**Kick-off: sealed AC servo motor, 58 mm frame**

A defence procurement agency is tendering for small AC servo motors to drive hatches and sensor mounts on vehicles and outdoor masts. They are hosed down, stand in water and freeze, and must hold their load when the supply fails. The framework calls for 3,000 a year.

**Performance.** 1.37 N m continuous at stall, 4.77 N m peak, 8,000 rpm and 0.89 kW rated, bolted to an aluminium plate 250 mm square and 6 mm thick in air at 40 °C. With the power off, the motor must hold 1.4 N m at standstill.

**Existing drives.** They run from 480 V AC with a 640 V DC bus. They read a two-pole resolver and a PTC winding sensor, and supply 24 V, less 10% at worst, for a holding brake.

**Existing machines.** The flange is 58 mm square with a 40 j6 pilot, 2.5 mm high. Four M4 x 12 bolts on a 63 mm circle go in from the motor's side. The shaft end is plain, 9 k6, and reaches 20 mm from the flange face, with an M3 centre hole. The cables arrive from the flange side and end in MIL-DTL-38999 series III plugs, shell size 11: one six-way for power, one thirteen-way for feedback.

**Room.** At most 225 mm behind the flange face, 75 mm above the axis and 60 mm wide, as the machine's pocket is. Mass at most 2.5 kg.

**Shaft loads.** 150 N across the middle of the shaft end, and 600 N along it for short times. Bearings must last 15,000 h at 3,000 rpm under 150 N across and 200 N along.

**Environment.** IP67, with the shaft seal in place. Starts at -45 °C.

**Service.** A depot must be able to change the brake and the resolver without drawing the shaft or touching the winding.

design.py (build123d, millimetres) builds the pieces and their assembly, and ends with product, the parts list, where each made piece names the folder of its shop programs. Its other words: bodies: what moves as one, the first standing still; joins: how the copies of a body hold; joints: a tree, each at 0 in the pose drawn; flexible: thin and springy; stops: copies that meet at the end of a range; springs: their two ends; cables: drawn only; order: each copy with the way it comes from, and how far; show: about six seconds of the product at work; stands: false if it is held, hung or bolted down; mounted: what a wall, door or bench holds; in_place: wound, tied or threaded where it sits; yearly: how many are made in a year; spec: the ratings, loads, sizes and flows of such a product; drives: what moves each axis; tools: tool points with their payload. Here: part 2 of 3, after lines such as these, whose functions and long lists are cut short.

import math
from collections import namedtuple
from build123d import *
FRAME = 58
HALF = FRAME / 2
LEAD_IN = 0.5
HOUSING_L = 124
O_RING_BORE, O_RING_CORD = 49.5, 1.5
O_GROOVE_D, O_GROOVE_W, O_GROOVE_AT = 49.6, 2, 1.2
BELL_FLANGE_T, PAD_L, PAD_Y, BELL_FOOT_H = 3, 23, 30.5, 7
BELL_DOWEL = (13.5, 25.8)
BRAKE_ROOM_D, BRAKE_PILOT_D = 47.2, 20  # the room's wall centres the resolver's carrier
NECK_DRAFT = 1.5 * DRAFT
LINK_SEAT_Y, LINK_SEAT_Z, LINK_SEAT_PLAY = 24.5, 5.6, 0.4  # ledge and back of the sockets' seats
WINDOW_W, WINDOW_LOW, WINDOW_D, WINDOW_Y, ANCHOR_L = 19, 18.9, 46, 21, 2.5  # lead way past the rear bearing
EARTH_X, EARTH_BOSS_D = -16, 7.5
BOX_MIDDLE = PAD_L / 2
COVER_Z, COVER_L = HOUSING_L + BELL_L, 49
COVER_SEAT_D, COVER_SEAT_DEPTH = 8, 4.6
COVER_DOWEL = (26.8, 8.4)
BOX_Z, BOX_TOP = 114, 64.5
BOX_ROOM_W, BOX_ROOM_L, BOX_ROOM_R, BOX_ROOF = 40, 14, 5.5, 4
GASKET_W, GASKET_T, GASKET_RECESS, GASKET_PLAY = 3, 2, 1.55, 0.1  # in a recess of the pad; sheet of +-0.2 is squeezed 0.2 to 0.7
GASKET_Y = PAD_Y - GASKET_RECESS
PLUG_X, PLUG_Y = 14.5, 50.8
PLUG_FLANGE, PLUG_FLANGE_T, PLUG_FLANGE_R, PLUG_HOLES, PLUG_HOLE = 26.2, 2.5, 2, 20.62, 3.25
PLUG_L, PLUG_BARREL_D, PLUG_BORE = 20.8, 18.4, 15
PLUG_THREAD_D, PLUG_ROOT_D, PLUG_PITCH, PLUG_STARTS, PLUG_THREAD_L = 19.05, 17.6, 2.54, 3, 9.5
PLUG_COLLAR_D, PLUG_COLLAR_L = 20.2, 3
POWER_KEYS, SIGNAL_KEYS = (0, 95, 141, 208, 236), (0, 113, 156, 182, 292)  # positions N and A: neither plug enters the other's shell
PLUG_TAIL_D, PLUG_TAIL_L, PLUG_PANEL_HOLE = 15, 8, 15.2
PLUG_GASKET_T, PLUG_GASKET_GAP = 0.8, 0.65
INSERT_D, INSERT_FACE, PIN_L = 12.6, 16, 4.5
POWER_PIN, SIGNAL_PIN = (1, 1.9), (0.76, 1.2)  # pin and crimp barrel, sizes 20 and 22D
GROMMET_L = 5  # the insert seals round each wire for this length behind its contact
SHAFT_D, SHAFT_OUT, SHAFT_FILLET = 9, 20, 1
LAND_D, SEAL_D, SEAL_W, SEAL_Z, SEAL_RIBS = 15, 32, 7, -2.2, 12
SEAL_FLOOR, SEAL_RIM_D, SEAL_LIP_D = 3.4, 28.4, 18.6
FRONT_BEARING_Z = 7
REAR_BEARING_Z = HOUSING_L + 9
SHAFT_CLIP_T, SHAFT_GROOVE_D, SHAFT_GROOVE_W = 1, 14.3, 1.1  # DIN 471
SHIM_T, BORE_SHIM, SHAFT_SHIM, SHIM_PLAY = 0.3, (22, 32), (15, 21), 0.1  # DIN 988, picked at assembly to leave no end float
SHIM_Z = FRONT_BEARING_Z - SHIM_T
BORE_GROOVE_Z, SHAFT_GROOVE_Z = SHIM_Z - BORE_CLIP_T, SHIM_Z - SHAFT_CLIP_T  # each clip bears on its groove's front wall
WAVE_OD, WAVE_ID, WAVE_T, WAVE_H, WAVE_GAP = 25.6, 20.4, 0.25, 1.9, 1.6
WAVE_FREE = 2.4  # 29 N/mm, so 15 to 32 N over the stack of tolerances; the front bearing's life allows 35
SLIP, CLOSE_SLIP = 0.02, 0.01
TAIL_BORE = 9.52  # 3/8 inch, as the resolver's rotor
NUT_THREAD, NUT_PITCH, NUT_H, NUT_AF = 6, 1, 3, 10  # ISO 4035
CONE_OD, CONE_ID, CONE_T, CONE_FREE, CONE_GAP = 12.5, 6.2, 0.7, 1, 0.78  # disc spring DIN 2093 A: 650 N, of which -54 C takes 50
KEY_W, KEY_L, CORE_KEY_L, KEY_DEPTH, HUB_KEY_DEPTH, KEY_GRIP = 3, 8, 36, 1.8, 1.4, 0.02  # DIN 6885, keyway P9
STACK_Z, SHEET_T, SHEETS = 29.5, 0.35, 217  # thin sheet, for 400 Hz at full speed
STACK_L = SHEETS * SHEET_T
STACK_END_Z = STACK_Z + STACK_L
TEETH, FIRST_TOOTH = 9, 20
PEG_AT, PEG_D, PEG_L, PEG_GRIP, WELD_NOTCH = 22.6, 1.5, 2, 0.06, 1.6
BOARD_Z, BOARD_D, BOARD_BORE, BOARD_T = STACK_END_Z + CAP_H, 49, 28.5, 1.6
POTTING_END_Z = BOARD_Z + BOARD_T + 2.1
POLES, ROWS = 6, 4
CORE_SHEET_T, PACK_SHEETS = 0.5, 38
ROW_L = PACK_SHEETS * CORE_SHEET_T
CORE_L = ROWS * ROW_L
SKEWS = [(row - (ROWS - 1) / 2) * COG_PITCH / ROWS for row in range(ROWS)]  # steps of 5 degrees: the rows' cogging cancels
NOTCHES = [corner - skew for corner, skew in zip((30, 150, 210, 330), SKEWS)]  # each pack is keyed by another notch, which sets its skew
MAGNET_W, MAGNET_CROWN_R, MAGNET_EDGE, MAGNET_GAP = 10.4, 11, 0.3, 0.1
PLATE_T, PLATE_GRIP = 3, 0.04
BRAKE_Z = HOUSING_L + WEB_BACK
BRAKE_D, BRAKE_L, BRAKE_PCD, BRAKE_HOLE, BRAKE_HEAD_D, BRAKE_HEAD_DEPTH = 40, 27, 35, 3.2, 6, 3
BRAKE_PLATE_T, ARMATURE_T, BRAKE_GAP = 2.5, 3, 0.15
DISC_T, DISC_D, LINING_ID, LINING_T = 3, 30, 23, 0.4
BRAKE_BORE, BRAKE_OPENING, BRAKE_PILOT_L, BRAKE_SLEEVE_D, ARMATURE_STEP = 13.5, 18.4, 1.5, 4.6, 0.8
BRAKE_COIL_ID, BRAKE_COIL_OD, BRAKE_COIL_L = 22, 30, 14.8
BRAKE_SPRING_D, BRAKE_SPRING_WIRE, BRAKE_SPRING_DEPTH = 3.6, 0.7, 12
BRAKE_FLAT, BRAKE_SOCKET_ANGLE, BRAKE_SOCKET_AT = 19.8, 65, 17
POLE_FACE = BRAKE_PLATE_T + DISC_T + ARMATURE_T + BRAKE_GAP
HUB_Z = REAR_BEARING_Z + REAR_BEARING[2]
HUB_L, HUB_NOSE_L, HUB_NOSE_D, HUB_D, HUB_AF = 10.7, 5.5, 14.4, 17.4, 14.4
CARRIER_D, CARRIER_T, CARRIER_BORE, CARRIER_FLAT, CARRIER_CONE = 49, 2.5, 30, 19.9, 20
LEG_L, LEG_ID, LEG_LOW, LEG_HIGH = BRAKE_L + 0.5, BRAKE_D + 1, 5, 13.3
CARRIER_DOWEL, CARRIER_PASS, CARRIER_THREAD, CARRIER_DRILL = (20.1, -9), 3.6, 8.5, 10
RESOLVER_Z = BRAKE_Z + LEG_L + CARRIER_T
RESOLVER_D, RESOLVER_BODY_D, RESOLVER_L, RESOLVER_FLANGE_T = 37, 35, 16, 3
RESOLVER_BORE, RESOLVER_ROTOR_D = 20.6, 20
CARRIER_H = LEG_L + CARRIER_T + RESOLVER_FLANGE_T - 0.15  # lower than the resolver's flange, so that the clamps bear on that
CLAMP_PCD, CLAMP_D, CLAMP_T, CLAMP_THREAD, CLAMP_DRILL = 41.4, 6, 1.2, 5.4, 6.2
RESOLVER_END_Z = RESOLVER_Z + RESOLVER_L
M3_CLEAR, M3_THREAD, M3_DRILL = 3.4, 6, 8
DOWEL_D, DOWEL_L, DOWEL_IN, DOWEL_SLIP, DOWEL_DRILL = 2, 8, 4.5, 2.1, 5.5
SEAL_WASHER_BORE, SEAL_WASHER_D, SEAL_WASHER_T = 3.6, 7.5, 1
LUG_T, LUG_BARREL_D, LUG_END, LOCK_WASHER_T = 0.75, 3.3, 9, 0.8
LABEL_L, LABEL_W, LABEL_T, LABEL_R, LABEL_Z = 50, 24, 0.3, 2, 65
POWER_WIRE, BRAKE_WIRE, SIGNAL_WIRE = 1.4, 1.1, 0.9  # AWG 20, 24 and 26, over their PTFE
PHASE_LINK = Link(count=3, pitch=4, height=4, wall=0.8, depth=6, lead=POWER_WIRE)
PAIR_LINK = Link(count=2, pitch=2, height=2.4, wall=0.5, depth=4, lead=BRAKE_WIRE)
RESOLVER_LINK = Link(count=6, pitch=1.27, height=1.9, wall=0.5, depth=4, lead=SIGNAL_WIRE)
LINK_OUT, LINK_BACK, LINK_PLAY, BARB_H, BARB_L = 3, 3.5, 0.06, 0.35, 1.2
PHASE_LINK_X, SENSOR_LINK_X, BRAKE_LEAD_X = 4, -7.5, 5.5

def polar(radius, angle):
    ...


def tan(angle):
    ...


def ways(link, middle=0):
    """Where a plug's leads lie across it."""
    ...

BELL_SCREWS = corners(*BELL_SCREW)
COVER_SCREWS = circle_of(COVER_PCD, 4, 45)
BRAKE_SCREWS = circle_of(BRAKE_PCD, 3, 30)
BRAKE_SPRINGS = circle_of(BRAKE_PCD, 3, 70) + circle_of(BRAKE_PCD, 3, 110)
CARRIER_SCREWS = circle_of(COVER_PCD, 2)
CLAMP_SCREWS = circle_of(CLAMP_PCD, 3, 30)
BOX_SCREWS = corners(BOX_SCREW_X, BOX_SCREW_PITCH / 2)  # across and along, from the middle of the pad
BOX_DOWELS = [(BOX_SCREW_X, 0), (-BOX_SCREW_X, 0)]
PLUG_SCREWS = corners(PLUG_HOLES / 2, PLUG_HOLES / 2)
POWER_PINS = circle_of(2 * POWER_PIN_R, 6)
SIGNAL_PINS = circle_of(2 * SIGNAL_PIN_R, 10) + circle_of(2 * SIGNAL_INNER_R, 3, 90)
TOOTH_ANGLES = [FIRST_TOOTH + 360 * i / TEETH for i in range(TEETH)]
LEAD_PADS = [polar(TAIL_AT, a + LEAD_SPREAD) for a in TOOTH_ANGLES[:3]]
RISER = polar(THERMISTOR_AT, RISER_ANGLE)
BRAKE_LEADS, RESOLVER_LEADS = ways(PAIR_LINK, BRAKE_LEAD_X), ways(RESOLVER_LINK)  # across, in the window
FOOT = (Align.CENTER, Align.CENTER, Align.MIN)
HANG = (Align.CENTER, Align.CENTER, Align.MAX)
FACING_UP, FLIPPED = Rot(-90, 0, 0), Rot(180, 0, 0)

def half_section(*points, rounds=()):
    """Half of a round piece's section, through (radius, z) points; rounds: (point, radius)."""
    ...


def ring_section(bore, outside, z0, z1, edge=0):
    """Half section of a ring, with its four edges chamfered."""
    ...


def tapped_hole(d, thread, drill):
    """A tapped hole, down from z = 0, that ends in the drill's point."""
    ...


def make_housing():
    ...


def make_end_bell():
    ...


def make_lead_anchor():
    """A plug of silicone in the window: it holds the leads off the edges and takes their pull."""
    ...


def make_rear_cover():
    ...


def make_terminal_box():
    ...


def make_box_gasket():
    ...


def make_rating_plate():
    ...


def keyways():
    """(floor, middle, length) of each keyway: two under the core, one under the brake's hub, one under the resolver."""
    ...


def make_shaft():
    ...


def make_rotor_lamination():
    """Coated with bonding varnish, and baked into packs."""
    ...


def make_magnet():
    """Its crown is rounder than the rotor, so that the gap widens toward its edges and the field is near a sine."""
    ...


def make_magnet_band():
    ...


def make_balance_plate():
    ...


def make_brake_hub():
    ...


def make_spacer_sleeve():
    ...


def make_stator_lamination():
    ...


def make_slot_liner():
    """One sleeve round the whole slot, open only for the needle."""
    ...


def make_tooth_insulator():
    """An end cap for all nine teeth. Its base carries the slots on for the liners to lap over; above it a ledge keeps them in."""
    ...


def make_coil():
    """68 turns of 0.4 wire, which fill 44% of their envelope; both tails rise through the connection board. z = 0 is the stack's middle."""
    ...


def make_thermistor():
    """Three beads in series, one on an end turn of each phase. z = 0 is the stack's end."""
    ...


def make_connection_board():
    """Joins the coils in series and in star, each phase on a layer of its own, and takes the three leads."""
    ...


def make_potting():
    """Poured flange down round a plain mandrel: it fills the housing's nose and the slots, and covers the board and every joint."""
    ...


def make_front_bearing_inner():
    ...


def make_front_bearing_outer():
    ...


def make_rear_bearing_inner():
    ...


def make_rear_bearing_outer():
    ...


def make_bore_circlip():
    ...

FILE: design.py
def make_shaft_circlip():
    lug, width, hole, lug_w, gap = 3.6, 2.2, 1.7, 3.4, 3.3
    inner, across = SHAFT_GROOVE_D / 2, gap / 2 + lug_w / 2
    with BuildPart() as ring:
        with BuildSketch() as flat:
            with Locations((0, 0.2 * width)):
                Circle(inner + 0.8 * width)  # off centre: the ring thins toward its lugs
            with Locations((-across, -0.6 * inner), (across, -0.6 * inner)):
                Rectangle(lug_w, inner + lug, align=(Align.CENTER, Align.MAX))
            Circle(inner + lug, mode=Mode.INTERSECT)
            Circle(inner, mode=Mode.SUBTRACT)
            Rectangle(gap, inner + 2 * lug, align=(Align.CENTER, Align.MAX), mode=Mode.SUBTRACT)
            fillet(flat.vertices(), 0.15 * width)
            down = math.sqrt((inner + lug - hole) ** 2 - across**2)
            with Locations((-across, -down), (across, -down)):
                Circle(hole / 2, mode=Mode.SUBTRACT)  # for the pliers
        extrude(amount=SHAFT_CLIP_T)
    return ring.part


def make_bore_shim():
    with BuildPart() as shim:
        revolve(ring_section(BORE_SHIM[0], BORE_SHIM[1] - SHIM_PLAY, 0, SHIM_T))
    return shim.part


def make_shaft_shim():
    with BuildPart() as shim:
        revolve(ring_section(SHAFT_SHIM[0] + SHIM_PLAY, SHAFT_SHIM[1], 0, SHIM_T))
    return shim.part


def make_wave_washer():
    """Drawn a little higher than its gap; free, it stands WAVE_FREE high."""
    wave = (WAVE_H - WAVE_T) / 2
    rims = [Edge.make_spline([(*polar(d / 2, a), wave + wave * math.cos(math.radians(3 * a))) for a in range(0, 360, 10)], periodic=True)
            for d in (WAVE_ID, WAVE_OD)]
    with BuildPart() as washer:
        extrude(Face.make_surface_from_curves(*rims), amount=WAVE_T, dir=(0, 0, 1))
    return washer.part


def make_shaft_seal():
    """Its open, ribbed side faces out, so that washdown presses the lip on."""
    shaft, out, rim, lip = LAND_D / 2, SEAL_D / 2, SEAL_RIM_D / 2, SEAL_LIP_D / 2
    with BuildPart() as seal:
        revolve(half_section(
            (shaft + 0.3, 0), (lip, 0), (lip, 0.6), (lip - 0.5, 0.8), (lip - 0.5, 1.8), (lip, 2), (lip + 0.3, SEAL_FLOOR),
            (rim - 0.2, SEAL_FLOOR), (rim, 0), (out - 0.3, 0), (out, 0.4), (out, SEAL_W - 0.6), (out - 0.4, SEAL_W),
            (rim - 2, SEAL_W), (rim - 2.6, SEAL_W - 1), (shaft + 1, SEAL_W - 1), (shaft + 1, SEAL_FLOOR), (shaft, 1.4), (shaft, 0.8)))
        with PolarLocations((rim + lip) / 2, SEAL_RIBS):
            with Locations((0, 0, SEAL_FLOOR)):
                Box(rim - lip, 0.7, 0.6, align=HANG)
    return seal.part


def make_seal_spring():
    with BuildPart() as spring:
        Torus(SEAL_LIP_D / 2, 0.5)
    return spring.part


def make_o_ring():
    with BuildPart() as ring:
        Torus((O_RING_BORE + O_RING_CORD) / 2, O_RING_CORD / 2)
    return ring.part


# ---- Holding brake: springs clamp the disc between armature and mounting plate until the coil pulls
def make_brake_body():
    with BuildPart() as body:
        revolve(half_section((BRAKE_OPENING / 2, -BRAKE_PILOT_L), (BRAKE_PILOT_D / 2 - 0.3, -BRAKE_PILOT_L), ((BRAKE_PILOT_D - SLIP) / 2, 0.3 - BRAKE_PILOT_L),
                             ((BRAKE_PILOT_D - SLIP) / 2, 0), (BRAKE_D / 2, 0), (BRAKE_D / 2, BRAKE_PLATE_T), (BRAKE_OPENING / 2, BRAKE_PLATE_T)))
        with Locations(*BRAKE_SCREWS):
            Cylinder(BRAKE_SLEEVE_D / 2, POLE_FACE + 1, align=FOOT)
        revolve(ring_section(BRAKE_BORE, BRAKE_D, POLE_FACE, BRAKE_L, 0.3))
        revolve(ring_section(BRAKE_COIL_ID, BRAKE_COIL_OD, POLE_FACE, POLE_FACE + BRAKE_COIL_L), mode=Mode.SUBTRACT)
        with Locations(Location((*polar(BRAKE_FLAT, BRAKE_SOCKET_ANGLE), BRAKE_SOCKET_AT), (0, 0, BRAKE_SOCKET_ANGLE))):  # the socket's seat
            Box(1, BRAKE_D, BRAKE_L, align=(Align.MIN, Align.CENTER, Align.MIN), mode=Mode.SUBTRACT)
        with Locations(*BRAKE_SCREWS):
            Cylinder(BRAKE_HOLE / 2, BRAKE_L, align=FOOT, mode=Mode.SUBTRACT)
            with Locations((0, 0, BRAKE_L)):
                Cylinder(BRAKE_HEAD_D / 2, BRAKE_HEAD_DEPTH, align=HANG, mode=Mode.SUBTRACT)
        with Locations(*[(x, y, POLE_FACE) for x, y in BRAKE_SPRINGS]):
            Cylinder(BRAKE_SPRING_D / 2 + 0.1, BRAKE_SPRING_DEPTH, align=FOOT, mode=Mode.SUBTRACT)
    return body.part


def make_brake_coil():
    with BuildPart() as coil:
        revolve(ring_section(BRAKE_COIL_ID, BRAKE_COIL_OD, 0.5, BRAKE_COIL_L))
    return coil.part


def make_brake_spring():
    """12 active turns, 8.4 N/mm. Drawn at its fitted length; free, it is 15.85 long."""
    with BuildPart() as spring:
        revolve(ring_section(BRAKE_SPRING_D - 2 * BRAKE_SPRING_WIRE, BRAKE_SPRING_D, 0, BRAKE_SPRING_DEPTH + BRAKE_GAP))
    return spring.part


def make_brake_armature():
    """It covers the whole of both poles, and is stepped to clear the hub."""
    with BuildPart() as armature:
        with BuildSketch():
            Circle(BRAKE_D / 2)
            Circle(BRAKE_BORE / 2, mode=Mode.SUBTRACT)
            with Locations(*[Location((x, y), math.degrees(math.atan2(y, x))) for x, y in BRAKE_SCREWS]):
                with Locations((BRAKE_SLEEVE_D / 2, 0)):
                    SlotCenterToCenter(BRAKE_SLEEVE_D, BRAKE_SLEEVE_D + 0.08, mode=Mode.SUBTRACT)
        extrude(amount=ARMATURE_T)
        Cylinder(BRAKE_OPENING / 2, ARMATURE_STEP, align=FOOT, mode=Mode.SUBTRACT)
    return armature.part


def make_brake_disc():
    with BuildPart() as disc:
        with BuildSketch():
            Circle(DISC_D / 2)
            RectangleRounded(HUB_AF + 0.06, HUB_AF + 0.06, 2, mode=Mode.SUBTRACT)
        extrude(amount=DISC_T)
        with Locations((0, 0, 0), (0, 0, DISC_T - LINING_T)):  # the linings stand proud, at the rim
            Cylinder(LINING_ID / 2, LINING_T, align=FOOT, mode=Mode.SUBTRACT)
    return disc.part


def parallel_key(length):
    with BuildPart() as key:
        with BuildSketch():
            SlotOverall(length, KEY_W)
        extrude(amount=KEY_W)
        chamfer(key.faces().filter_by(Axis.Z).edges(), 0.2)
    return key.part


def make_key():
    return parallel_key(KEY_L)


def make_core_key():
    return parallel_key(CORE_KEY_L)


# ---- Resolver
def carrier_outside():
    """(radius, z) points of the carrier's outside, from its top down the legs."""
    rim, pilot = CARRIER_D / 2, (BRAKE_ROOM_D - CLOSE_SLIP) / 2
    return [(rim, CARRIER_H), (rim, LEG_L), (pilot, LEG_L - (rim - pilot) / tan(CARRIER_CONE)), (pilot, 0.3), (pilot - 0.3, 0)]


def make_resolver_carrier():
    """Its legs and the resolver's seat are turned in one chucking. It doesn't touch the brake."""
    seat, floor = (RESOLVER_D + SLIP) / 2, LEG_L + CARRIER_T
    with BuildPart() as carrier:
        revolve(half_section(*carrier_outside(), (LEG_ID / 2, 0), (LEG_ID / 2, LEG_L), (CARRIER_BORE / 2, LEG_L), (CARRIER_BORE / 2, floor),
                             (seat, floor), (seat, CARRIER_H - 0.3), (seat + 0.3, CARRIER_H)))
        with BuildSketch():  # all of the wall but four legs
            Rectangle(FRAME, FRAME)
            Rectangle(FRAME, 2 * LEG_HIGH, mode=Mode.SUBTRACT)
            Rectangle(FRAME, 2 * LEG_LOW)
        extrude(amount=LEG_L, mode=Mode.SUBTRACT)
        with Locations(CARRIER_DOWEL):  # a slot for the dowel that clocks it
            Box(2 * DOWEL_L, DOWEL_SLIP, DOWEL_IN, align=FOOT, mode=Mode.SUBTRACT)
        with Locations((0, CARRIER_FLAT)):  # the seat of the resolver's socket
            Box(CARRIER_D, CARRIER_D, CARRIER_H, align=(Align.CENTER, Align.MIN, Align.MIN), mode=Mode.SUBTRACT)
        for d, holes in ((CARRIER_PASS, COVER_SCREWS), (M3_CLEAR, CARRIER_SCREWS)):
            with Locations(*[(x, y, LEG_L) for x, y in holes]):
                Cylinder(d / 2, CARRIER_H - LEG_L, align=FOOT, mode=Mode.SUBTRACT)
        with Locations(*[(x, y, CARRIER_H) for x, y in CLAMP_SCREWS]):
            add(tapped_hole(2, CLAMP_THREAD, CLAMP_DRILL), mode=Mode.SUBTRACT)
    return carrier.part


def make_resolver_stator():
    with BuildPart() as stator:
        revolve(ring_section(RESOLVER_BORE, RESOLVER_D, 0, RESOLVER_FLANGE_T, 0.2))
        revolve(ring_section(RESOLVER_BORE, RESOLVER_BODY_D, RESOLVER_FLANGE_T - 1, RESOLVER_L, 0.3))
    return stator.part


def make_resolver_rotor():
    with BuildPart() as rotor:
        revolve(ring_section(TAIL_BORE, RESOLVER_ROTOR_D, 0, RESOLVER_L, 0.3))
        Box(KEY_W + SLIP, TAIL_BORE / 2 + HUB_KEY_DEPTH, RESOLVER_L, align=(Align.CENTER, Align.MIN, Align.MIN), mode=Mode.SUBTRACT)
        revolve(ring_section(RESOLVER_ROTOR_D - 4, RESOLVER_D, 6, 8), mode=Mode.SUBTRACT)  # between transformer and poles
    return rotor.part


def make_resolver_clamp():
    with BuildPart() as clamp:
        revolve(ring_section(2.2, CLAMP_D, 0, CLAMP_T))
    return clamp.part


def make_disc_spring():
    """Drawn at its free height; the nut presses it to CONE_GAP."""
    with BuildPart() as spring:
        revolve(half_section((CONE_OD / 2, 0), (CONE_OD / 2, CONE_T), (CONE_ID / 2, CONE_FREE), (CONE_ID / 2, CONE_FREE - CONE_T)))
    return spring.part


def make_shaft_nut():
    bore, flat, bevel = NUT_THREAD / 2, NUT_AF / 2, tan(30)
    with BuildPart() as nut:
        with BuildSketch():
            RegularPolygon(flat, 6, major_radius=False)
        extrude(amount=NUT_H)
        revolve(half_section((bore, 0), (flat - 0.1, 0), (flat + 0.9, bevel), (flat + 0.9, NUT_H - bevel), (flat - 0.1, NUT_H), (bore, NUT_H)), mode=Mode.INTERSECT)
    return nut.part


# ---- Inner plugs and sockets: z = 0 is the socket's mouth. A bevelled corner keys each, and a barb latches it
def link_section(link, margin=0):
    with BuildSketch() as section:
        Rectangle((link.count - 1) * link.pitch + link.height + 2 * margin, link.height + 2 * margin)
        chamfer(section.vertices().group_by(Axis.Y)[-1].sort_by(Axis.X)[-1], link.height / 4)
    return section.sketch


def link_axis(link):
    """How far a socket's leads lie over the face that it is bonded to."""
    return link.height / 2 + link.wall


def link_width(link):
    return (link.count - 1) * link.pitch + link.height + 2 * link.wall


def link_socket(link):
    _, _, height, wall, depth, lead = link
    with BuildPart() as socket:
        Box(link_width(link), height + 2 * wall, depth + LINK_BACK, align=FOOT)
        extrude(link_section(link), depth, mode=Mode.SUBTRACT)
        with Locations((0, 0, BARB_L)):  # the window that the barb snaps into
            Box(height * 0.7, height, BARB_L + LINK_PLAY, align=(Align.CENTER, Align.MIN, Align.MIN), mode=Mode.SUBTRACT)
        with Locations(*[(x, 0) for x in ways(link)]):
            Cylinder(lead / 2, depth + LINK_BACK, align=FOOT, mode=Mode.SUBTRACT)
    return socket.part


def link_plug(link):
    height, depth, lead = link.height, link.depth, link.lead
    top = (height - LINK_PLAY) / 2
    with BuildPart() as plug:
        extrude(Plane.XY.offset(-LINK_OUT) * link_section(link, -LINK_PLAY / 2), LINK_OUT + depth)
        with BuildSketch(Plane.YZ):
            Polygon((top, BARB_L), (top + BARB_H, BARB_L), (top, 2 * BARB_L), align=None)
        extrude(amount=height * 0.3, both=True)
        with Locations(*[(x, 0, -LINK_OUT) for x in ways(link)]):
            Cylinder(lead / 2, LINK_OUT + depth, align=FOOT, mode=Mode.SUBTRACT)
    return plug.part


def make_phase_socket():
    return link_socket(PHASE_LINK)


def make_phase_plug():
    return link_plug(PHASE_LINK)


def make_thermistor_socket():
    return link_socket(PAIR_LINK)


def make_brake_socket():
    return link_socket(PAIR_LINK)


def make_two_way_plug():
    return link_plug(PAIR_LINK)


def make_resolver_socket():
    return link_socket(RESOLVER_LINK)


def make_resolver_plug():
    return link_plug(RESOLVER_LINK)


# ---- Receptacles: z = 0 is the back of the flange
def plug_flange():
    with BuildSketch() as flange:
        RectangleRounded(PLUG_FLANGE, PLUG_FLANGE, PLUG_FLANGE_R)
        with Locations(*PLUG_SCREWS):
            Circle(PLUG_HOLE / 2, mode=Mode.SUBTRACT)
    return flange.sketch


def plug_keyways(keys):
    """The master keyway is on top."""
    with BuildPart() as keyway:
        for key in keys:
            with Locations(Location((*polar(PLUG_BORE / 2, 90 + key), -PLUG_FLANGE_T - PLUG_L), (0, 0, 90 + key))):
                Box(1.2, 1.4 if key else 2.6, INSERT_FACE - 4, align=FOOT)
    return keyway.part


def plug_shell(keys):
    mouth, lead = -PLUG_FLANGE_T - PLUG_L, PLUG_PITCH * PLUG_STARTS
    barrel, root, crest, collar = PLUG_BARREL_D / 2, PLUG_ROOT_D / 2, PLUG_THREAD_D / 2, PLUG_COLLAR_D / 2
    ridge = half_section((root - 0.3, -0.85), (crest, -0.4), (crest, 0.4), (root - 0.3, 0.85))
    turn = Solid.sweep(ridge.face(), Wire([Edge.make_helix(lead, lead / 2, root)]), is_frenet=True)
    with BuildPart() as thread:  # three starts, in half turns
        for k in range(4):
            with Locations((0, 0, mouth - 2 + k * lead / 2)):
                with PolarLocations(0, PLUG_STARTS, 180 * k):
                    add(turn)
        revolve(half_section((0, mouth + 0.3), (root - 0.1, mouth + 0.3), (crest + 0.2, mouth + 1.4), (crest + 0.2, mouth + PLUG_THREAD_L - 0.5),
                             (root + 0.2, mouth + PLUG_THREAD_L + 0.5), (0, mouth + PLUG_THREAD_L + 0.5)), mode=Mode.INTERSECT)
    with BuildPart() as shell:
        extrude(plug_flange(), -PLUG_FLANGE_T)
        revolve(half_section(
            (0, mouth), (root - 0.3, mouth), (root, mouth + 0.3), (root, mouth + PLUG_THREAD_L - 0.5), (barrel, mouth + PLUG_THREAD_L),
            (barrel, -PLUG_FLANGE_T - PLUG_COLLAR_L - 0.6), (collar, -PLUG_FLANGE_T - PLUG_COLLAR_L), (collar, -PLUG_FLANGE_T + 1),
            (PLUG_TAIL_D / 2, -PLUG_FLANGE_T + 1), (PLUG_TAIL_D / 2, PLUG_TAIL_L - LEAD_IN), (PLUG_TAIL_D / 2 - LEAD_IN, PLUG_TAIL_L), (0, PLUG_TAIL_L)))
        add(thread.part)
        revolve(half_section((0, mouth), (PLUG_BORE / 2, mouth), (PLUG_BORE / 2, mouth + INSERT_FACE + 2), (INSERT_D / 2, mouth + INSERT_FACE + 2),
                             (INSERT_D / 2, PLUG_TAIL_L), (0, PLUG_TAIL_L)), mode=Mode.SUBTRACT)
        add(plug_keyways(keys), mode=Mode.SUBTRACT)
    return shell.part


def plug_insert(keys, pins, pin, lead):
    """The insulator, with its sealing sleeve round the pins and its grommet round the wires."""
    mouth = -PLUG_FLANGE_T - PLUG_L
    face, bore = mouth + INSERT_FACE, PLUG_BORE / 2
    with BuildPart() as insert:
        revolve(half_section((0, face), (bore - 0.4, face), (bore - 0.3, mouth + 1), (bore, mouth + 1), (bore, face + 2),
                             (INSERT_D / 2, face + 2), (INSERT_D / 2, PLUG_TAIL_L), (0, PLUG_TAIL_L)))
        add(plug_keyways(keys), mode=Mode.SUBTRACT)
        with Locations(*[(x, y, face) for x, y in pins]):
            Cylinder(pin[1] / 2, PLUG_TAIL_L - GROMMET_L - face, align=FOOT, mode=Mode.SUBTRACT)
            Cylinder(lead / 2, PLUG_TAIL_L - face, align=FOOT, mode=Mode.SUBTRACT)
    return insert.part


def plug_pin(pin):
    face = -PLUG_FLANGE_T - PLUG_L + INSERT_FACE
    tip, barrel = pin[0] / 2, pin[1] / 2
    with BuildPart() as contact:
        revolve(half_section((0, face - PIN_L), (tip / 2, face - PIN_L), (tip, face - PIN_L + tip), (tip, face), (barrel, face),
                             (barrel, PLUG_TAIL_L - GROMMET_L), (0, PLUG_TAIL_L - GROMMET_L)))
    return contact.part


def make_power_receptacle():
    return plug_shell(POWER_KEYS)


def make_feedback_receptacle():
    return plug_shell(SIGNAL_KEYS)


def make_power_insert():
    return plug_insert(POWER_KEYS, POWER_PINS, POWER_PIN, POWER_WIRE)


def make_feedback_insert():
    return plug_insert(SIGNAL_KEYS, SIGNAL_PINS, SIGNAL_PIN, SIGNAL_WIRE)


def make_power_pin():
    return plug_pin(POWER_PIN)


def make_feedback_pin():
    return plug_pin(SIGNAL_PIN)


def make_receptacle_gasket():
    with BuildPart() as gasket:
        extrude(plug_flange(), -PLUG_GASKET_T)
        Cylinder(PLUG_PANEL_HOLE / 2, PLUG_GASKET_T, align=HANG, mode=Mode.SUBTRACT)
    return gasket.part


# ---- Fasteners: z = 0 is under the head
def shank(d, length):
    return [(0, -length), (0.38 * d, -length), (d / 2, 0.12 * d - length), (d / 2, 0)]


def cap_screw(d, length):
    head, key = {2: (3.8, 1.5), 3: (5.5, 2.5)}[d]
    with BuildPart() as screw:
        revolve(half_section(*shank(d, length), (head / 2, 0), (head / 2, 0.9 * d), (head / 2 - 0.1 * d, d), (0, d)))
        with BuildSketch(Plane.XY.offset(d)):
            RegularPolygon(key / 2, 6, major_radius=False)
        extrude(amount=-0.55 * d, mode=Mode.SUBTRACT)
    return screw.part


def slotted_screw(length):
    """ISO 1580 pan head, M3."""
    head, high, slot = 5.6, 1.8, 0.8
    with BuildPart() as screw:
        revolve(half_section(*shank(3, length), (head / 2, 0), (head / 2, high), (0, high), rounds=[((head / 2, high), 1.2)]))
        with Locations((0, 0, high)):
            Box(head + 1, slot, 0.9, align=HANG, mode=Mode.SUBTRACT)
    return screw.part


def make_bell_screw():
    return cap_screw(3, 10)


def make_brake_screw():
    return cap_screw(3, 30)


def make_carrier_screw():
    return cap_screw(3, 40)


def make_earth_screw():
    return cap_screw(3, 8)


def make_clamp_screw():
    return cap_screw(2, 6)


def make_cover_screw():
    return cap_screw(3, 55)


def make_box_screw():
    return slotted_screw(40)


def make_receptacle_screw():
    return slotted_screw(8)


def make_dowel():
    """ISO 8745, as driven: the ridges beside its three grooves, 2.15 across, are squeezed into a drilled hole."""
    with BuildPart() as dowel:
        Cylinder(DOWEL_D / 2, DOWEL_L, align=FOOT)
        chamfer(dowel.edges().filter_by(GeomType.CIRCLE), 0.2)
        with BuildSketch():
            with PolarLocations(DOWEL_D / 2, 3):
                Rectangle(0.3, 0.3, rotation=45)
        extrude(amount=DOWEL_L / 2, mode=Mode.SUBTRACT)
    return dowel.part


def make_sealing_washer():
    with BuildPart() as washer:
        revolve(ring_section(SEAL_WASHER_BORE, SEAL_WASHER_D, 0, SEAL_WASHER_T))
    return washer.part


def make_lock_washer():
    with BuildPart() as washer:
        revolve(ring_section(3.1, 6.2, 0, LOCK_WASHER_T))
        with Locations(Location((3, 0, LOCK_WASHER_T / 2), (30, 0, 0))):  # the slanting split
            Box(4, 0.25, 3, mode=Mode.SUBTRACT)
    return washer.part


def make_earth_lug():
    with BuildPart() as lug:
        with BuildSketch():
            Circle(2.85)
            Rectangle(4.8, 2.8, align=(Align.MIN, Align.CENTER))
            Circle(1.6, mode=Mode.SUBTRACT)
        extrude(amount=LUG_T)
        with BuildSketch(Plane.YZ.offset(LUG_END)):
            with Locations((0, LUG_BARREL_D / 2)):
                Circle(LUG_BARREL_D / 2)
                Circle(LUG_BARREL_D / 2 - LUG_T, mode=Mode.SUBTRACT)
        extrude(amount=-4.8)
    return lug.part


# ---- Places in the product: the axis runs along +x, half a frame over the floor
def at(z, x=0, y=0, turn=0):
    return Location(Plane.YZ) * Location((x, y + HALF, z), (0, 0, turn))


def seated(link, x):
    """A socket on its ledge in the bell's neck, mouth up, leaning with the seat's draft."""
    seat = Location((x, LINK_SEAT_Y, HOUSING_L + LINK_SEAT_Z), (-NECK_DRAFT, 0, 0))
    return seat * Location((0, link.depth + LINK_BACK, link_axis(link)), (90, 0, 0))


PAD_Z = HOUSING_L + BOX_MIDDLE
PLUG_Z = BOX_Z - PLUG_GASKET_GAP
O_RING_AT = O_GROOVE_AT + O_GROOVE_W / 2
COVER_SEAT_Z = COVER_Z + COVER_L - COVER_SEAT_DEPTH
ARMATURE_Z = BRAKE_Z + BRAKE_PLATE_T + DISC_T
CLAMP_Z = RESOLVER_Z + RESOLVER_FLANGE_T
STACK_MIDDLE_Z = STACK_Z + STACK_L / 2
BOX_WALL_Z = PAD_Z - BOX_ROOM_L / 2
BRAKE_LINK, BRAKE_LINK_Z = polar(BRAKE_FLAT + link_axis(PAIR_LINK), BRAKE_SOCKET_ANGLE), BRAKE_Z + BRAKE_SOCKET_AT
RESOLVER_LINK_Y, RESOLVER_LINK_Z = CARRIER_FLAT + link_axis(RESOLVER_LINK), BRAKE_Z + LEG_L
BOX_SLOTS = (30, 110, 150, 50)
PLUG_SLOTS = (70, 90, 20, 130, 10, 105, 130, 60)

if __name__ == "__main__":
    stator_sheet, rotor_sheet = make_stator_lamination(), make_rotor_lamination()
    liner, insulator, coil, magnet = make_slot_liner(), make_tooth_insulator(), make_coil(), make_magnet()
    plate, o_ring, dowel, plug_gasket = make_balance_plate(), make_o_ring(), make_dowel(), make_receptacle_gasket()
    bell_screw, brake_screw, carrier_screw, clamp_screw = make_bell_screw(), make_brake_screw(), make_carrier_screw(), make_clamp_screw()
    cover_screw, box_screw, plug_screw, washer = make_cover_screw(), make_box_screw(), make_receptacle_screw(), make_sealing_washer()
    brake_spring, clamp, power_pin, signal_pin = make_brake_spring(), make_resolver_clamp(), make_power_pin(), make_feedback_pin()
    key, core_key, pair_plug = make_key(), make_core_key(), make_two_way_plug()
    key_places = [at(z, y=floor) * FACING_UP * Rot(0, 0, 90) for floor, z, _ in keyways()]
    phase_link, sensor_link = at(0) * seated(PHASE_LINK, PHASE_LINK_X), at(0) * seated(PAIR_LINK, SENSOR_LINK_X)
    brake_link, resolver_link = at(BRAKE_LINK_Z, *BRAKE_LINK, BRAKE_SOCKET_ANGLE - 90), at(RESOLVER_LINK_Z, y=RESOLVER_LINK_Y)
    plug_holes = [(side * PLUG_X + x, PLUG_Y + y) for side in (1, -1) for x, y in PLUG_SCREWS]
    dowel_places = [at(HOUSING_L - DOWEL_IN, *BELL_DOWEL), at(COVER_Z - DOWEL_IN, *COVER_DOWEL),
                    *[at(PAD_Z + z, x, PAD_Y - DOWEL_IN) * FACING_UP for x, z in BOX_DOWELS], at(BRAKE_Z - DOWEL_IN, *CARRIER_DOWEL)]
    assembly = Compound(children=[
        at(0) * make_housing(),  # Housing-1
        at(HOUSING_L) * make_end_bell(),  # End bell-1
        at(HOUSING_L) * make_lead_anchor(),  # Lead anchor-1
        at(COVER_Z) * make_rear_cover(),  # Rear cover-1
        at(BOX_Z, y=PAD_Y) * make_terminal_box(),  # Terminal box-1
        at(PAD_Z, y=GASKET_Y - (GASKET_T - GASKET_RECESS) / 2) * FACING_UP * make_box_gasket(),  # Box gasket-1
        at(LABEL_Z, x=HALF) * Rot(0, 90, 0) * make_rating_plate(),  # Rating plate-1
        *[at(STACK_Z + i * SHEET_T, turn=FIRST_TOOTH) * stator_sheet for i in range(SHEETS)],  # Stator lamination
        *[at(STACK_MIDDLE_Z, turn=a) * liner for a in TOOTH_ANGLES],  # Slot liner
        *[at(z, turn=FIRST_TOOTH) * side * insulator for z, side in ((STACK_Z, FLIPPED), (STACK_END_Z, Location()))],  # Tooth insulator
        *[at(STACK_MIDDLE_Z, turn=a) * coil for a in TOOTH_ANGLES],  # Coil
        at(STACK_END_Z) * make_thermistor(),  # Thermistor-1
        at(BOARD_Z) * make_connection_board(),  # Connection board-1
        at(0) * make_potting(),  # Potting-1
        at(0) * make_shaft(),  # Shaft-1
        *[place * core_key for place in key_places[:2]],  # Core key
        *[at(STACK_Z + i * CORE_SHEET_T, turn=90 - NOTCHES[i // PACK_SHEETS]) * rotor_sheet for i in range(ROWS * PACK_SHEETS)],  # Rotor lamination
        *[at(STACK_Z + row * ROW_L + MAGNET_GAP / 2, turn=360 * pole / POLES + SKEWS[row]) * magnet for pole in range(POLES) for row in range(ROWS)],  # Magnet
        at(STACK_Z) * make_magnet_band(),  # Magnet band-1
        *[at(z) * plate for z in (STACK_Z - PLATE_T, STACK_Z + CORE_L)],  # Balance plate
        at(FRONT_BEARING_Z) * make_front_bearing_inner(),  # Front bearing inner-1
        at(FRONT_BEARING_Z) * make_front_bearing_outer(),  # Front bearing outer-1
        at(REAR_BEARING_Z) * make_rear_bearing_inner(),  # Rear bearing inner-1
        at(REAR_BEARING_Z) * make_rear_bearing_outer(),  # Rear bearing outer-1
        at(SHIM_Z) * make_bore_shim(),  # Bore shim-1
        at(SHIM_Z) * make_shaft_shim(),  # Shaft shim-1
        at(BORE_GROOVE_Z) * make_bore_circlip(),  # Bore circlip-1
        at(SHAFT_GROOVE_Z) * make_shaft_circlip(),  # Shaft circlip-1
        at(HUB_Z - (WAVE_H - WAVE_GAP) / 2) * make_wave_washer(),  # Wave washer-1
        at(SEAL_Z) * make_shaft_seal(),  # Shaft seal-1
        at(SEAL_Z + 1.3) * make_seal_spring(),  # Seal spring-1
        *[at(z) * o_ring for z in (HOUSING_L - O_RING_AT, COVER_Z + O_RING_AT)],  # O-ring
        *[place * key for place in key_places[2:]],  # Key
        at(HUB_Z, turn=90) * make_brake_hub(),  # Brake hub-1
        at(BRAKE_Z) * make_brake_body(),  # Brake body-1
        at(BRAKE_Z + POLE_FACE) * make_brake_coil(),  # Brake coil-1
        *[at(ARMATURE_Z + ARMATURE_T, x, y) * brake_spring for x, y in BRAKE_SPRINGS],  # Brake spring
        at(ARMATURE_Z) * make_brake_armature(),  # Brake armature-1
        at(BRAKE_Z + BRAKE_PLATE_T) * make_brake_disc(),  # Brake disc-1
        at(HUB_Z + HUB_L) * make_spacer_sleeve(),  # Spacer sleeve-1
        at(BRAKE_Z) * make_resolver_carrier(),  # Resolver carrier-1
        at(RESOLVER_Z) * make_resolver_stator(),  # Resolver stator-1
        at(RESOLVER_Z) * make_resolver_rotor(),  # Resolver rotor-1
        *[at(CLAMP_Z, x, y) * clamp for x, y in CLAMP_SCREWS],  # Resolver clamp
        at(RESOLVER_END_Z - (CONE_FREE - CONE_GAP) / 2) * make_disc_spring(),  # Disc spring-1

        at(RESOLVER_END_Z + CONE_GAP) * make_shaft_nut(),  # Shaft nut-1
        phase_link * make_phase_socket(),  # Phase socket-1
        phase_link * make_phase_plug(),  # Phase plug-1
        sensor_link * make_thermistor_socket(),  # Thermistor socket-1
        brake_link * make_brake_socket(),  # Brake socket-1
        *[place * pair_plug for place in (sensor_link, brake_link)],  # Two way plug
        resolver_link * make_resolver_socket(),  # Resolver socket-1
        resolver_link * make_resolver_plug(),  # Resolver plug-1
        at(PLUG_Z, PLUG_X, PLUG_Y) * make_power_receptacle(),  # Power receptacle-1
        at(PLUG_Z, PLUG_X, PLUG_Y) * make_power_insert(),  # Power insert-1
        *[at(PLUG_Z, PLUG_X + x, PLUG_Y + y) * power_pin for x, y in POWER_PINS],  # Power pin
        at(PLUG_Z, -PLUG_X, PLUG_Y) * make_feedback_receptacle(),  # Feedback receptacle-1
        at(PLUG_Z, -PLUG_X, PLUG_Y) * make_feedback_insert(),  # Feedback insert-1
        *[at(PLUG_Z, -PLUG_X + x, PLUG_Y + y) * signal_pin for x, y in SIGNAL_PINS],  # Feedback pin
        *[at(BOX_Z + (PLUG_GASKET_T - PLUG_GASKET_GAP) / 2, x, PLUG_Y) * plug_gasket for x in (PLUG_X, -PLUG_X)],  # Receptacle gasket
        at(PAD_Z, EARTH_X, GASKET_Y) * FACING_UP * make_earth_lug(),  # Earth lug-1
        at(PAD_Z, EARTH_X, GASKET_Y + LUG_T) * FACING_UP * make_lock_washer(),  # Lock washer-1
        at(PAD_Z, EARTH_X, GASKET_Y + LUG_T + LOCK_WASHER_T) * FACING_UP * make_earth_screw(),  # Earth screw-1
        *[at(BRAKE_Z + CARRIER_H, x, y) * carrier_screw for x, y in CARRIER_SCREWS],  # Carrier screw
        *[at(HOUSING_L + BELL_FLANGE_T, x, y) * bell_screw for x, y in BELL_SCREWS],  # Bell screw
        *[at(BRAKE_Z + BRAKE_L - BRAKE_HEAD_DEPTH, x, y) * brake_screw for x, y in BRAKE_SCREWS],  # Brake screw
        *[at(CLAMP_Z + CLAMP_T, x, y) * clamp_screw for x, y in CLAMP_SCREWS],  # Clamp screw
        *[at(COVER_SEAT_Z, x, y) * washer for x, y in COVER_SCREWS],  # Sealing washer
        *[at(COVER_SEAT_Z + SEAL_WASHER_T, x, y) * cover_screw for x, y in COVER_SCREWS],  # Cover screw
        *[at(PAD_Z + z, x, BOX_TOP) * FACING_UP * Rot(0, 0, a) * box_screw for (x, z), a in zip(BOX_SCREWS, BOX_SLOTS)],  # Box screw
        *[at(PLUG_Z - PLUG_FLANGE_T, x, y, a) * FLIPPED * plug_screw for (x, y), a in zip(plug_holes, PLUG_SLOTS)],  # Receptacle screw
        *[place * dowel for place in dowel_places],  # Dowel
    ])


# ---- Wiring: each point is (across, up, station, direction)
BACK, FRONT, UP, ACROSS = [1, 0, 0], [-1, 0, 0], [0, 0, 1], [0, 1, 0]
LEANING = [round(-tan(NECK_DRAFT), 3), 0, 1]
PIN_END_Z = PLUG_Z + PLUG_TAIL_L - GROMMET_L
REAR_RISER_Z, FAN_Y, NECK_BEND, WIRE_BEND = HOUSING_L + 15, PLUG_Y - 9.5, 7, 5
EARTH_RISER_Z = PAD_Z + 1.5  # behind the phase socket


def spot(x, y, z):
    return [round(z, 2), round(x, 2), round(y + HALF, 2)]


def wire(d, colour, *points):
    return {"d": d, "finish": f"{colour} plastic", "through": [["frame", spot(x, y, z), way] for x, y, z, way in points]}


def into_pin(side, pin):
    """Through the insert's grommet to a contact's crimp barrel."""
    x, y = side * PLUG_X + pin[0], PLUG_Y + pin[1]
    return [(x, y, PIN_END_Z + GROMMET_L, FRONT), (x, y, PIN_END_Z, FRONT)]


def to_pin(side, pin, riser):
    """Up inside the box, then forward to a contact."""
    x, y = side * PLUG_X + pin[0], PLUG_Y + pin[1]
    return [(x, FAN_Y, riser, UP), (x, y - WIRE_BEND, riser, UP), (x, y, riser - WIRE_BEND, FRONT), *into_pin(side, pin)]


def stator_lead(d, colour, start, link, middle, way, side, pin):
    """From the potting to a socket in the neck, with no slack beside the shaft, and from its plug on to a contact."""
    x0, y0, z0, _ = start[-1]
    straight = link.depth + LINK_BACK + max(0, LINK_SEAT_Y - y0 - NECK_BEND)
    foot, mate, out = ((*(seated(link, middle) * Location((ways(link)[way], 0, along))).position, LEANING) for along in (straight, link.depth, -LINK_OUT))
    x, y, z, _ = foot
    under_neck = ((x0 + x) / 2, y0, z - (y - y0), [1, round((x - x0) / (z - z0), 2), 0])
    into_hole = (side * (PLUG_X - 1.5) + pin[0], PLUG_Y + pin[1] - 1.5, BOX_WALL_Z - 0.5, [-0.8, side * 0.3, 0.5])
    return [wire(d, colour, *start, under_neck, foot, mate), wire(d, colour, mate, out, into_hole, *into_pin(side, pin))]


def phase_leads(phase, colour):
    start = [(*LEAD_PADS[phase], z, BACK) for z in (BOARD_Z + BOARD_T, POTTING_END_Z)]
    return stator_lead(POWER_WIRE, colour, start, PHASE_LINK, PHASE_LINK_X, phase, 1, POWER_PINS[phase + 1])


def thermistor_leads(way, pin):
    start = [(RISER[0] + (0.5 - way) * SIGNAL_WIRE, RISER[1], POTTING_END_Z, BACK)]
    return stator_lead(SIGNAL_WIRE, "white", start, PAIR_LINK, SENSOR_LINK_X, way, -1, SIGNAL_PINS[pin])


def through_window(x):
    return [(x, WINDOW_Y, BRAKE_Z, FRONT), (x, WINDOW_Y, REAR_RISER_Z + 4, FRONT), (x, WINDOW_Y + 4, REAR_RISER_Z, UP), (x, GASKET_Y, REAR_RISER_Z, UP)]


def brake_lead(way, pin, colour):
    across, up = polar(ways(PAIR_LINK)[way], BRAKE_SOCKET_ANGLE - 90)
    in_plug = [(BRAKE_LINK[0] + across, BRAKE_LINK[1] + up, BRAKE_LINK_Z + z, FRONT) for z in (PAIR_LINK.depth, -LINK_OUT)]
    return wire(BRAKE_WIRE, colour, *in_plug, *through_window(BRAKE_LEADS[way]), *to_pin(1, POWER_PINS[pin], REAR_RISER_Z))


def resolver_leads(way, colour):
    """The resolver's own lead, back to its socket, and the lead from the plug to a contact."""
    x, y, loop = RESOLVER_LEADS[way], RESOLVER_LINK_Y, 3.5
    mate = (x, y, RESOLVER_LINK_Z + RESOLVER_LINK.depth, FRONT)
    return [wire(SIGNAL_WIRE, colour, (x, y - 2 * loop, RESOLVER_END_Z, BACK), (x, y - loop, RESOLVER_END_Z + loop, UP), (x, y, RESOLVER_END_Z, FRONT), mate),
            wire(SIGNAL_WIRE, colour, mate, (x, y, RESOLVER_LINK_Z - LINK_OUT, FRONT), *through_window(x), *to_pin(-1, SIGNAL_PINS[way], REAR_RISER_Z))]


def earth_lead():
    y = GASKET_Y + LUG_BARREL_D / 2
    return wire(POWER_WIRE, "green", (EARTH_X + LUG_END, y, PAD_Z, ACROSS), (PHASE_LINK_X, y + 1, EARTH_RISER_Z, ACROSS), *to_pin(1, POWER_PINS[0], EARTH_RISER_Z))


def copies(name, count, first=1, step=1):
    return [f"{name}-{i}" for i in range(first, count + 1, step)]


def put(names, way, travel):
    return {"put": [names] if isinstance(names, str) else names, "from": way, "travel": travel}


def outward(angle):
    return [0, *(round(v, 4) for v in polar(1, angle))]


def slotted(length):
    return {"bought": f"slotted pan head screw ISO 1580 M3 x {length}, A4, with locking patch", "material": "stainless steel 316", "finish": PAINT,
            "grams": round(0.35 + 0.05 * length, 1), "threads": [{"male": True, "d": 3, "pitch": 0.5, "from": [0, 0, 0], "to": [0, 0, -length]}]}


def socket_screw(size, finish="stainless steel"):
    return {"bought": f"ISO4762 {size} with locking patch", "material": "stainless steel 316", "finish": finish}


def inner_link(what, grams):
    return {"bought": f"keyed, latching wire-to-wire {what}, 150 C", "material": "LCP plastic", "finish": "cream plastic", "grams": grams}


PAINT = "#565a56 paint"
BRAKE = "spring-applied holding brake 1.7 N m, 24 V 8 W, 40 x 27"
RESOLVER = "frameless resolver size 15, two poles, 7 V 10 kHz, ratio 0.5"
SEAL = "rotary shaft seal 15 x 32 x 7, type A, low-temperature FKM"
POWER_PLUG = "receptacle D38999/20FB98PN, six size 20 pins, 7.5 A 600 V"
SIGNAL_PLUG = "receptacle D38999/20FB35PA, thirteen size 22D pins, 5 A"
STATOR_SHEETS, ROTOR_SHEETS = copies("Stator lamination", SHEETS), copies("Rotor lamination", ROWS * PACK_SHEETS)
PACKS = [ROTOR_SHEETS[row * PACK_SHEETS:(row + 1) * PACK_SHEETS] for row in range(ROWS)]
PEGGED = int(PEG_L / SHEET_T)  # sheets that a peg passes
KEYS = [*copies("Core key", 2), *copies("Key", 2)]
POWER_PARTS = ["Power receptacle-1", "Power insert-1", *copies("Power pin", len(POWER_PINS))]
SIGNAL_PARTS = ["Feedback receptacle-1", "Feedback insert-1", *copies("Feedback pin", len(SIGNAL_PINS))]
BRAKE_PARTS = ["Brake body-1", "Brake coil-1", *copies("Brake spring", len(BRAKE_SPRINGS)), "Brake armature-1", "Brake disc-1", "Brake socket-1"]

product = {
    "name": "Sealed AC servo motor, 58 mm frame, with brake and resolver",
    "yearly": 3000,
    "pieces": {
        "Housing": {"folder": "housing", "material": "aluminium A380", "finish": PAINT},
        "End bell": {"folder": "end_bell", "material": "aluminium A380", "finish": PAINT},
        "Rear cover": {"folder": "rear_cover", "material": "aluminium A380", "finish": PAINT},
        "Terminal box": {"folder": "terminal_box", "material": "aluminium 6061-T6", "finish": PAINT},
        "Box gasket": {"folder": "box_gasket", "material": "silicone", "finish": "black rubber"},
        "Rating plate": {"folder": "rating_plate", "material": "aluminium 1050-H14", "finish": "aluminium"},
        "Shaft": {"folder": "shaft", "material": "stainless steel 420", "finish": "stainless steel"},
        "Stator lamination": {"folder": "stator_lamination", "material": "electrical steel M270-35A", "finish": "steel"},
        "Slot liner": {"folder": "slot_liner", "material": "PET", "finish": "cream plastic", "flexible": True},
        "Tooth insulator": {"folder": "tooth_insulator", "material": "PPS-GF40", "finish": "black plastic"},
        "Connection board": {"folder": "connection_board", "material": "FR4", "finish": "green plastic"},
        "Rotor lamination": {"folder": "rotor_lamination", "material": "electrical steel M400-50A", "finish": "steel"},
        "Balance plate": {"folder": "balance_plate", "material": "brass C360", "finish": "brass"},
        "Brake hub": {"folder": "brake_hub", "material": "alloy steel 42CrMo4", "finish": "blackened steel"},
        "Spacer sleeve": {"folder": "spacer_sleeve", "material": "stainless steel 303", "finish": "stainless steel"},
        "Resolver carrier": {"folder": "resolver_carrier", "material": "aluminium 6061-T6", "finish": "aluminium"},
        "Coil": {"bought": "enamelled copper winding wire 0.4 mm, grade 2, 200 C, 12.5 m for 68 turns", "material": "copper", "finish": "copper", "grams": 14},
        "Potting": {"bought": "heat-conducting epoxy potting resin, class F", "material": "epoxy resin", "finish": "#3a3430 plastic", "grams": 56},
        "Lead anchor": {"bought": "neutral-cure RTV silicone, MIL-A-46146", "material": "silicone", "finish": "white rubber", "grams": 0.2},
        "Thermistor": {"bought": "triplet PTC thermistor 155 C, DIN 44082", "material": "ceramic", "finish": "blue plastic", "grams": 0.4},
        "Magnet": {"bought": "NdFeB loaf magnet N42UH, 18.9 x 10.4 x 2.85", "material": "neodymium", "finish": "nickel", "grams": 3.6},
        "Magnet band": {"bought": "glass banding tape 0.2 mm, epoxy impregnated", "material": "glass fibre", "finish": "#c9bf8a plastic", "grams": 2.4},
        # Both bearings are sealed, with C3 clearance and grease for -54 C; the 6002 must be of a make rated at 5.85 kN or more
        "Front bearing inner": {"bought": "BEARING 6002"},
        "Front bearing outer": {"bought": "BEARING 6002"},
        "Rear bearing inner": {"bought": "BEARING 6000"},
        "Rear bearing outer": {"bought": "BEARING 6000"},
        "Bore circlip": {"bought": "bore circlip DIN 472 32 x 1.2, groove 33.7 x 1.3", "material": "spring steel", "finish": "blackened spring steel", "grams": 2.3},
        "Shaft circlip": {"bought": "shaft circlip DIN 471 15 x 1, groove 14.3 x 1.1", "material": "spring steel", "finish": "blackened spring steel", "grams": 0.7},
        "Bore shim": {"bought": "shim ring 22 x 32 x 0.3, steel, DIN 988", "material": "steel", "finish": "bright steel", "grams": 1},
        "Shaft shim": {"bought": "shim ring 15 x 21 x 0.3, steel, DIN 988", "material": "steel", "finish": "bright steel", "grams": 0.4},
        "Wave washer": {"bought": f"wave spring washer for bearing 6000, {WAVE_OD} x {WAVE_ID} x {WAVE_T}, free {WAVE_FREE}, 23 N at {WAVE_GAP}, under 35 N at 1.3", "material": "spring steel", "finish": "bright steel", "grams": 0.4, "flexible": True},
        "Shaft seal": {"bought": SEAL, "material": "rubber FKM", "finish": "#a87860 rubber", "grams": 7},
        "Seal spring": {"bought": SEAL, "material": "stainless spring steel 301", "finish": "blackened stainless steel", "grams": 0.2},
        "O-ring": {"bought": "ORING 49.5x1.5", "material": "silicone", "finish": "blue rubber"},
        "Key": {"bought": "parallel key DIN6885 A 3 x 3 x 8, steel C45", "material": "steel C45", "finish": "bright steel", "grams": 0.5},
        "Core key": {"bought": "parallel key DIN6885 A 3 x 3 x 36, steel C45", "material": "steel C45", "finish": "bright steel", "grams": 2.5},
        # A built-in servo brake, held by its pilot and three screws; it carries nothing else. Its outline is assumed
        "Brake body": {"bought": BRAKE, "material": "mild steel S235", "finish": "zinc steel", "grams": 126},
        "Brake coil": {"bought": BRAKE, "material": "copper", "finish": "copper", "grams": 27},
        "Brake spring": {"bought": BRAKE, "material": "spring steel", "finish": "bright steel", "grams": 0.4},
        "Brake socket": {"bought": BRAKE, "material": "LCP plastic", "finish": "cream plastic", "grams": 0.2},
        "Brake armature": {"bought": BRAKE, "material": "mild steel S235", "finish": "grey steel", "grams": 24},
        "Brake disc": {"bought": BRAKE, "material": "friction composite", "finish": "#5a4632 plastic", "grams": 2.5},
        "Resolver stator": {"bought": RESOLVER, "material": "steel and copper", "finish": "stainless steel", "grams": 55},
        "Resolver rotor": {"bought": RESOLVER, "material": "steel and copper", "finish": "copper", "grams": 24},
        "Resolver clamp": {"bought": "synchro clamp washer 2.2 x 6 x 1.2, A4", "material": "stainless steel 316", "finish": "stainless steel", "grams": 0.2},
        "Disc spring": {"bought": "disc spring DIN 2093 A, 12.5 x 6.2 x 0.7, 660 N", "material": "spring steel", "finish": "blackened spring steel", "grams": 0.5, "flexible": True},
        "Shaft nut": {"bought": "ISO4035 M6 with locking patch", "material": "stainless steel 316", "finish": "stainless steel"},
        "Phase socket": inner_link("socket, 3 ways, pitch 4, 9 A 600 V", 0.9),
        "Phase plug": inner_link("plug, 3 ways, pitch 4, 9 A 600 V", 0.7),
        "Thermistor socket": inner_link("socket, 2 ways, pitch 2, 2 A", 0.2),
        "Two way plug": inner_link("plug, 2 ways, pitch 2, 2 A", 0.1),
        "Resolver socket": inner_link("socket, 6 ways, pitch 1.27, 1 A", 0.3),
        "Resolver plug": inner_link("plug, 6 ways, pitch 1.27, 1 A", 0.2),
        "Power receptacle": {"bought": POWER_PLUG, "material": "aluminium, nickel-plated", "finish": "nickel", "grams": 10},
        "Power insert": {"bought": POWER_PLUG, "material": "thermoset plastic", "finish": "#7a2818 plastic", "grams": 3},
        "Power pin": {"bought": POWER_PLUG, "material": "copper, gilded", "finish": "gold", "grams": 0.3},
        "Feedback receptacle": {"bought": SIGNAL_PLUG, "material": "aluminium, nickel-plated", "finish": "nickel", "grams": 10},
        "Feedback insert": {"bought": SIGNAL_PLUG, "material": "thermoset plastic", "finish": "#7a2818 plastic", "grams": 3},
        "Feedback pin": {"bought": SIGNAL_PLUG, "material": "copper, gilded", "finish": "gold", "grams": 0.12},
        "Receptacle gasket": {"bought": "conductive flange gasket M85049/130, shell size 11", "material": "silicone", "finish": "black rubber", "grams": 0.7},
        "Earth lug": {"bought": "bare crimp ring terminal M3, 0.5-1.5 mm2", "material": "copper, tinned", "finish": "tin", "grams": 0.42},
        "Lock washer": {"bought": "spring lock washer M3, DIN 127 B, 3.1 x 6.2 x 0.8", "material": "stainless spring steel 301", "finish": "stainless steel", "grams": 0.1},
        "Sealing washer": {"bought": "bonded sealing washer M3, 3.6 x 7.5 x 1, stainless and FKM", "material": "stainless steel 316", "finish": "stainless steel", "grams": 0.2},
        "Earth screw": socket_screw("M3x8"),
        "Carrier screw": socket_screw("M3x40"),
        "Bell screw": socket_screw("M3x10", PAINT),
        "Brake screw": socket_screw("M3x30"),
        "Clamp screw": socket_screw("M2x6"),
        "Cover screw": socket_screw("M3x55", PAINT),
        "Box screw": slotted(40),
        "Receptacle screw": slotted(8),
        "Dowel": {"bought": "half-length grooved pin ISO 8745 2 x 8, stainless", "material": "stainless steel 303", "finish": "stainless steel", "grams": 0.2},
    },
    "bodies": {
        "frame": ["Housing-1"],
        "rotor": ["Shaft-1", *ROTOR_SHEETS, *copies("Magnet", POLES * ROWS), "Magnet band-1", *copies("Balance plate", 2), "Front bearing inner-1",
                  "Rear bearing inner-1", "Shaft shim-1", "Shaft circlip-1", *KEYS, "Brake hub-1", "Brake disc-1", "Spacer sleeve-1", "Resolver rotor-1",
                  "Disc spring-1", "Shaft nut-1"],
        "armature": ["Brake armature-1"],
    },
    "joins": [
        *[[a, b, "weld"] for a, b in zip(STATOR_SHEETS, STATOR_SHEETS[1:])],
        # The housing is shrunk on at 150 C, and the potting bonds the stator to it when it runs hot; three sheets lie over the undercut
        *[[sheet, "Housing-1", "press"] for sheet in STATOR_SHEETS[3:]],
        *[["Tooth insulator-1", sheet, "press"] for sheet in STATOR_SHEETS[:PEGGED]],
        *[["Tooth insulator-2", sheet, "press"] for sheet in STATOR_SHEETS[-PEGGED:]],
        *[[coil_copy, other, "tie"] for coil_copy, liner_copy in zip(copies("Coil", TEETH), copies("Slot liner", TEETH)) for other in (liner_copy, "Tooth insulator-1")],
        *[[coil_copy, "Connection board-1", "solder"] for coil_copy in copies("Coil", TEETH)],
        *[["Potting-1", other, "glue"] for other in ["Housing-1", "Thermistor-1", "Connection board-1", *copies("Tooth insulator", 2), *copies("Coil", TEETH)]],
        *[[a, b, "glue"] for pack in PACKS for a, b in zip(pack, pack[1:])],
        # The packs are pressed on cold, over their keys; the plates are shrunk on
        *[[part, "Shaft-1", "press"] for part in [*ROTOR_SHEETS, *copies("Balance plate", 2), "Front bearing inner-1", "Rear bearing inner-1", *KEYS]],
        *[[f"Magnet-{i + 1}", PACKS[i % ROWS][PACK_SHEETS // 2], "glue"] for i in range(POLES * ROWS)],
        *[[magnet_copy, "Magnet band-1", "tie"] for magnet_copy in copies("Magnet", POLES * ROWS)],
        ["Shaft seal-1", "Housing-1", "press"],
        ["Bore circlip-1", "Housing-1", "snap"],
        ["Shaft circlip-1", "Shaft-1", "snap"],
        ["Dowel-1", "Housing-1", "press"],
        *[[pin, "End bell-1", "press"] for pin in copies("Dowel", 5, first=2)],
        ["Lead anchor-1", "End bell-1", "glue"],
        ["Phase socket-1", "End bell-1", "glue"],
        ["Thermistor socket-1", "End bell-1", "glue"],
        ["Resolver socket-1", "Resolver carrier-1", "glue"],
        ["Phase plug-1", "Phase socket-1", "snap"],
        ["Two way plug-1", "Thermistor socket-1", "snap"],
        ["Two way plug-2", "Brake socket-1", "snap"],
        ["Resolver plug-1", "Resolver socket-1", "snap"],
        ["Rating plate-1", "Housing-1", "glue"],
    ],
    "joints": [
        {"name": "shaft", "type": "hinge", "on": "frame", "moves": "rotor", "at": spot(0, 0, FRONT_BEARING_Z), "axis": BACK},
        # The brake's own coil pulls its armature off the disc
        {"name": "brake", "type": "slide", "on": "frame", "moves": "armature", "at": spot(0, 0, ARMATURE_Z), "axis": BACK, "range": [0, BRAKE_GAP]},
    ],
    "stops": [
        {"joint": "brake", "at": 0, "between": ["Brake armature-1", "Brake disc-1"]},
        {"joint": "brake", "at": BRAKE_GAP, "between": ["Brake armature-1", "Brake body-1"]},
    ],
    "springs": [{"copy": f"Brake spring-{i + 1}", "from": ["armature", spot(x, y, ARMATURE_Z + ARMATURE_T)],
                 "to": ["frame", spot(x, y, BRAKE_Z + POLE_FACE + BRAKE_SPRING_DEPTH)]} for i, (x, y) in enumerate(BRAKE_SPRINGS)],
    # Direct drive: 204 turns a phase give 0.69 N m per ampere when hot, so 2 A at stall and, with saturation, 7.4 A at peak; cogging is under 1%.
    "drives": [{"joint": "shaft", "by": ["Coil-2", "Magnet-1"], "rated": 1.37, "peak": 4.77, "speed": 8000 * 6, "brake": True}],
    "tools": [{"on": "Shaft-1", "at": spot(0, 0, -SHAFT_OUT / 2), "payload_kg": 15}],  # no payload as such: the 150 N that may bear across the shaft end
    # The drive stands in its own cabinet, so every lead ends at a receptacle. Rails:
    # - Phases U, V, W: drive's inverter, 640 V DC bus (480 V AC), 2 A, 7.4 A peak; power pins 2, 3, 4; AWG 20 by the phase plug to the
    #   connection board, which puts coils 1-7-4, 2-8-5 and 3-9-6 in series and joins 4, 5 and 6 in star.
    # - Earth: power pin 1; AWG 20 to the lug on the end bell's bare pad. Housing, cover and box are screwed to the bell on bare faces.
    # - Brake: drive's brake output, 24 V DC, 0.33 A; power pins 6, 5; AWG 24 to the plug in the brake's socket.
    # - Resolver: drive's excitation, 7 V 10 kHz, 50 mA, and its sine and cosine inputs; feedback pins 1 to 6; three AWG 26 pairs, by its plug.
    # - Thermistors: drive's PTC input, 2.5 V, 1 mA; feedback pins 10, 9; AWG 26, by their plug.
    # Fuses and the stop button are outside; the button takes the inverter's torque away and drops the 24 V, and the springs close the brake.
    # The stator's leads are cut to length and end at sockets in the bell's neck, so that none can reach the shaft.
    # The leads from the box to these and to the earth lug are 30 longer than drawn, to be joined with the box held over its pad; they fold into the box
    "cables": [
        *[lead for phase, colour in enumerate(("blue", "brown", "purple")) for lead in phase_leads(phase, colour)],
        earth_lead(),
        brake_lead(0, 5, "red"), brake_lead(1, 4, "black"),
        *[lead for way, colour in enumerate(("orange", "grey", "red", "black", "yellow", "blue")) for lead in resolver_leads(way, colour)],
        *thermistor_leads(0, 9), *thermistor_leads(1, 8),
    ],
    "order": [
        {"put": ["Housing-1"]},
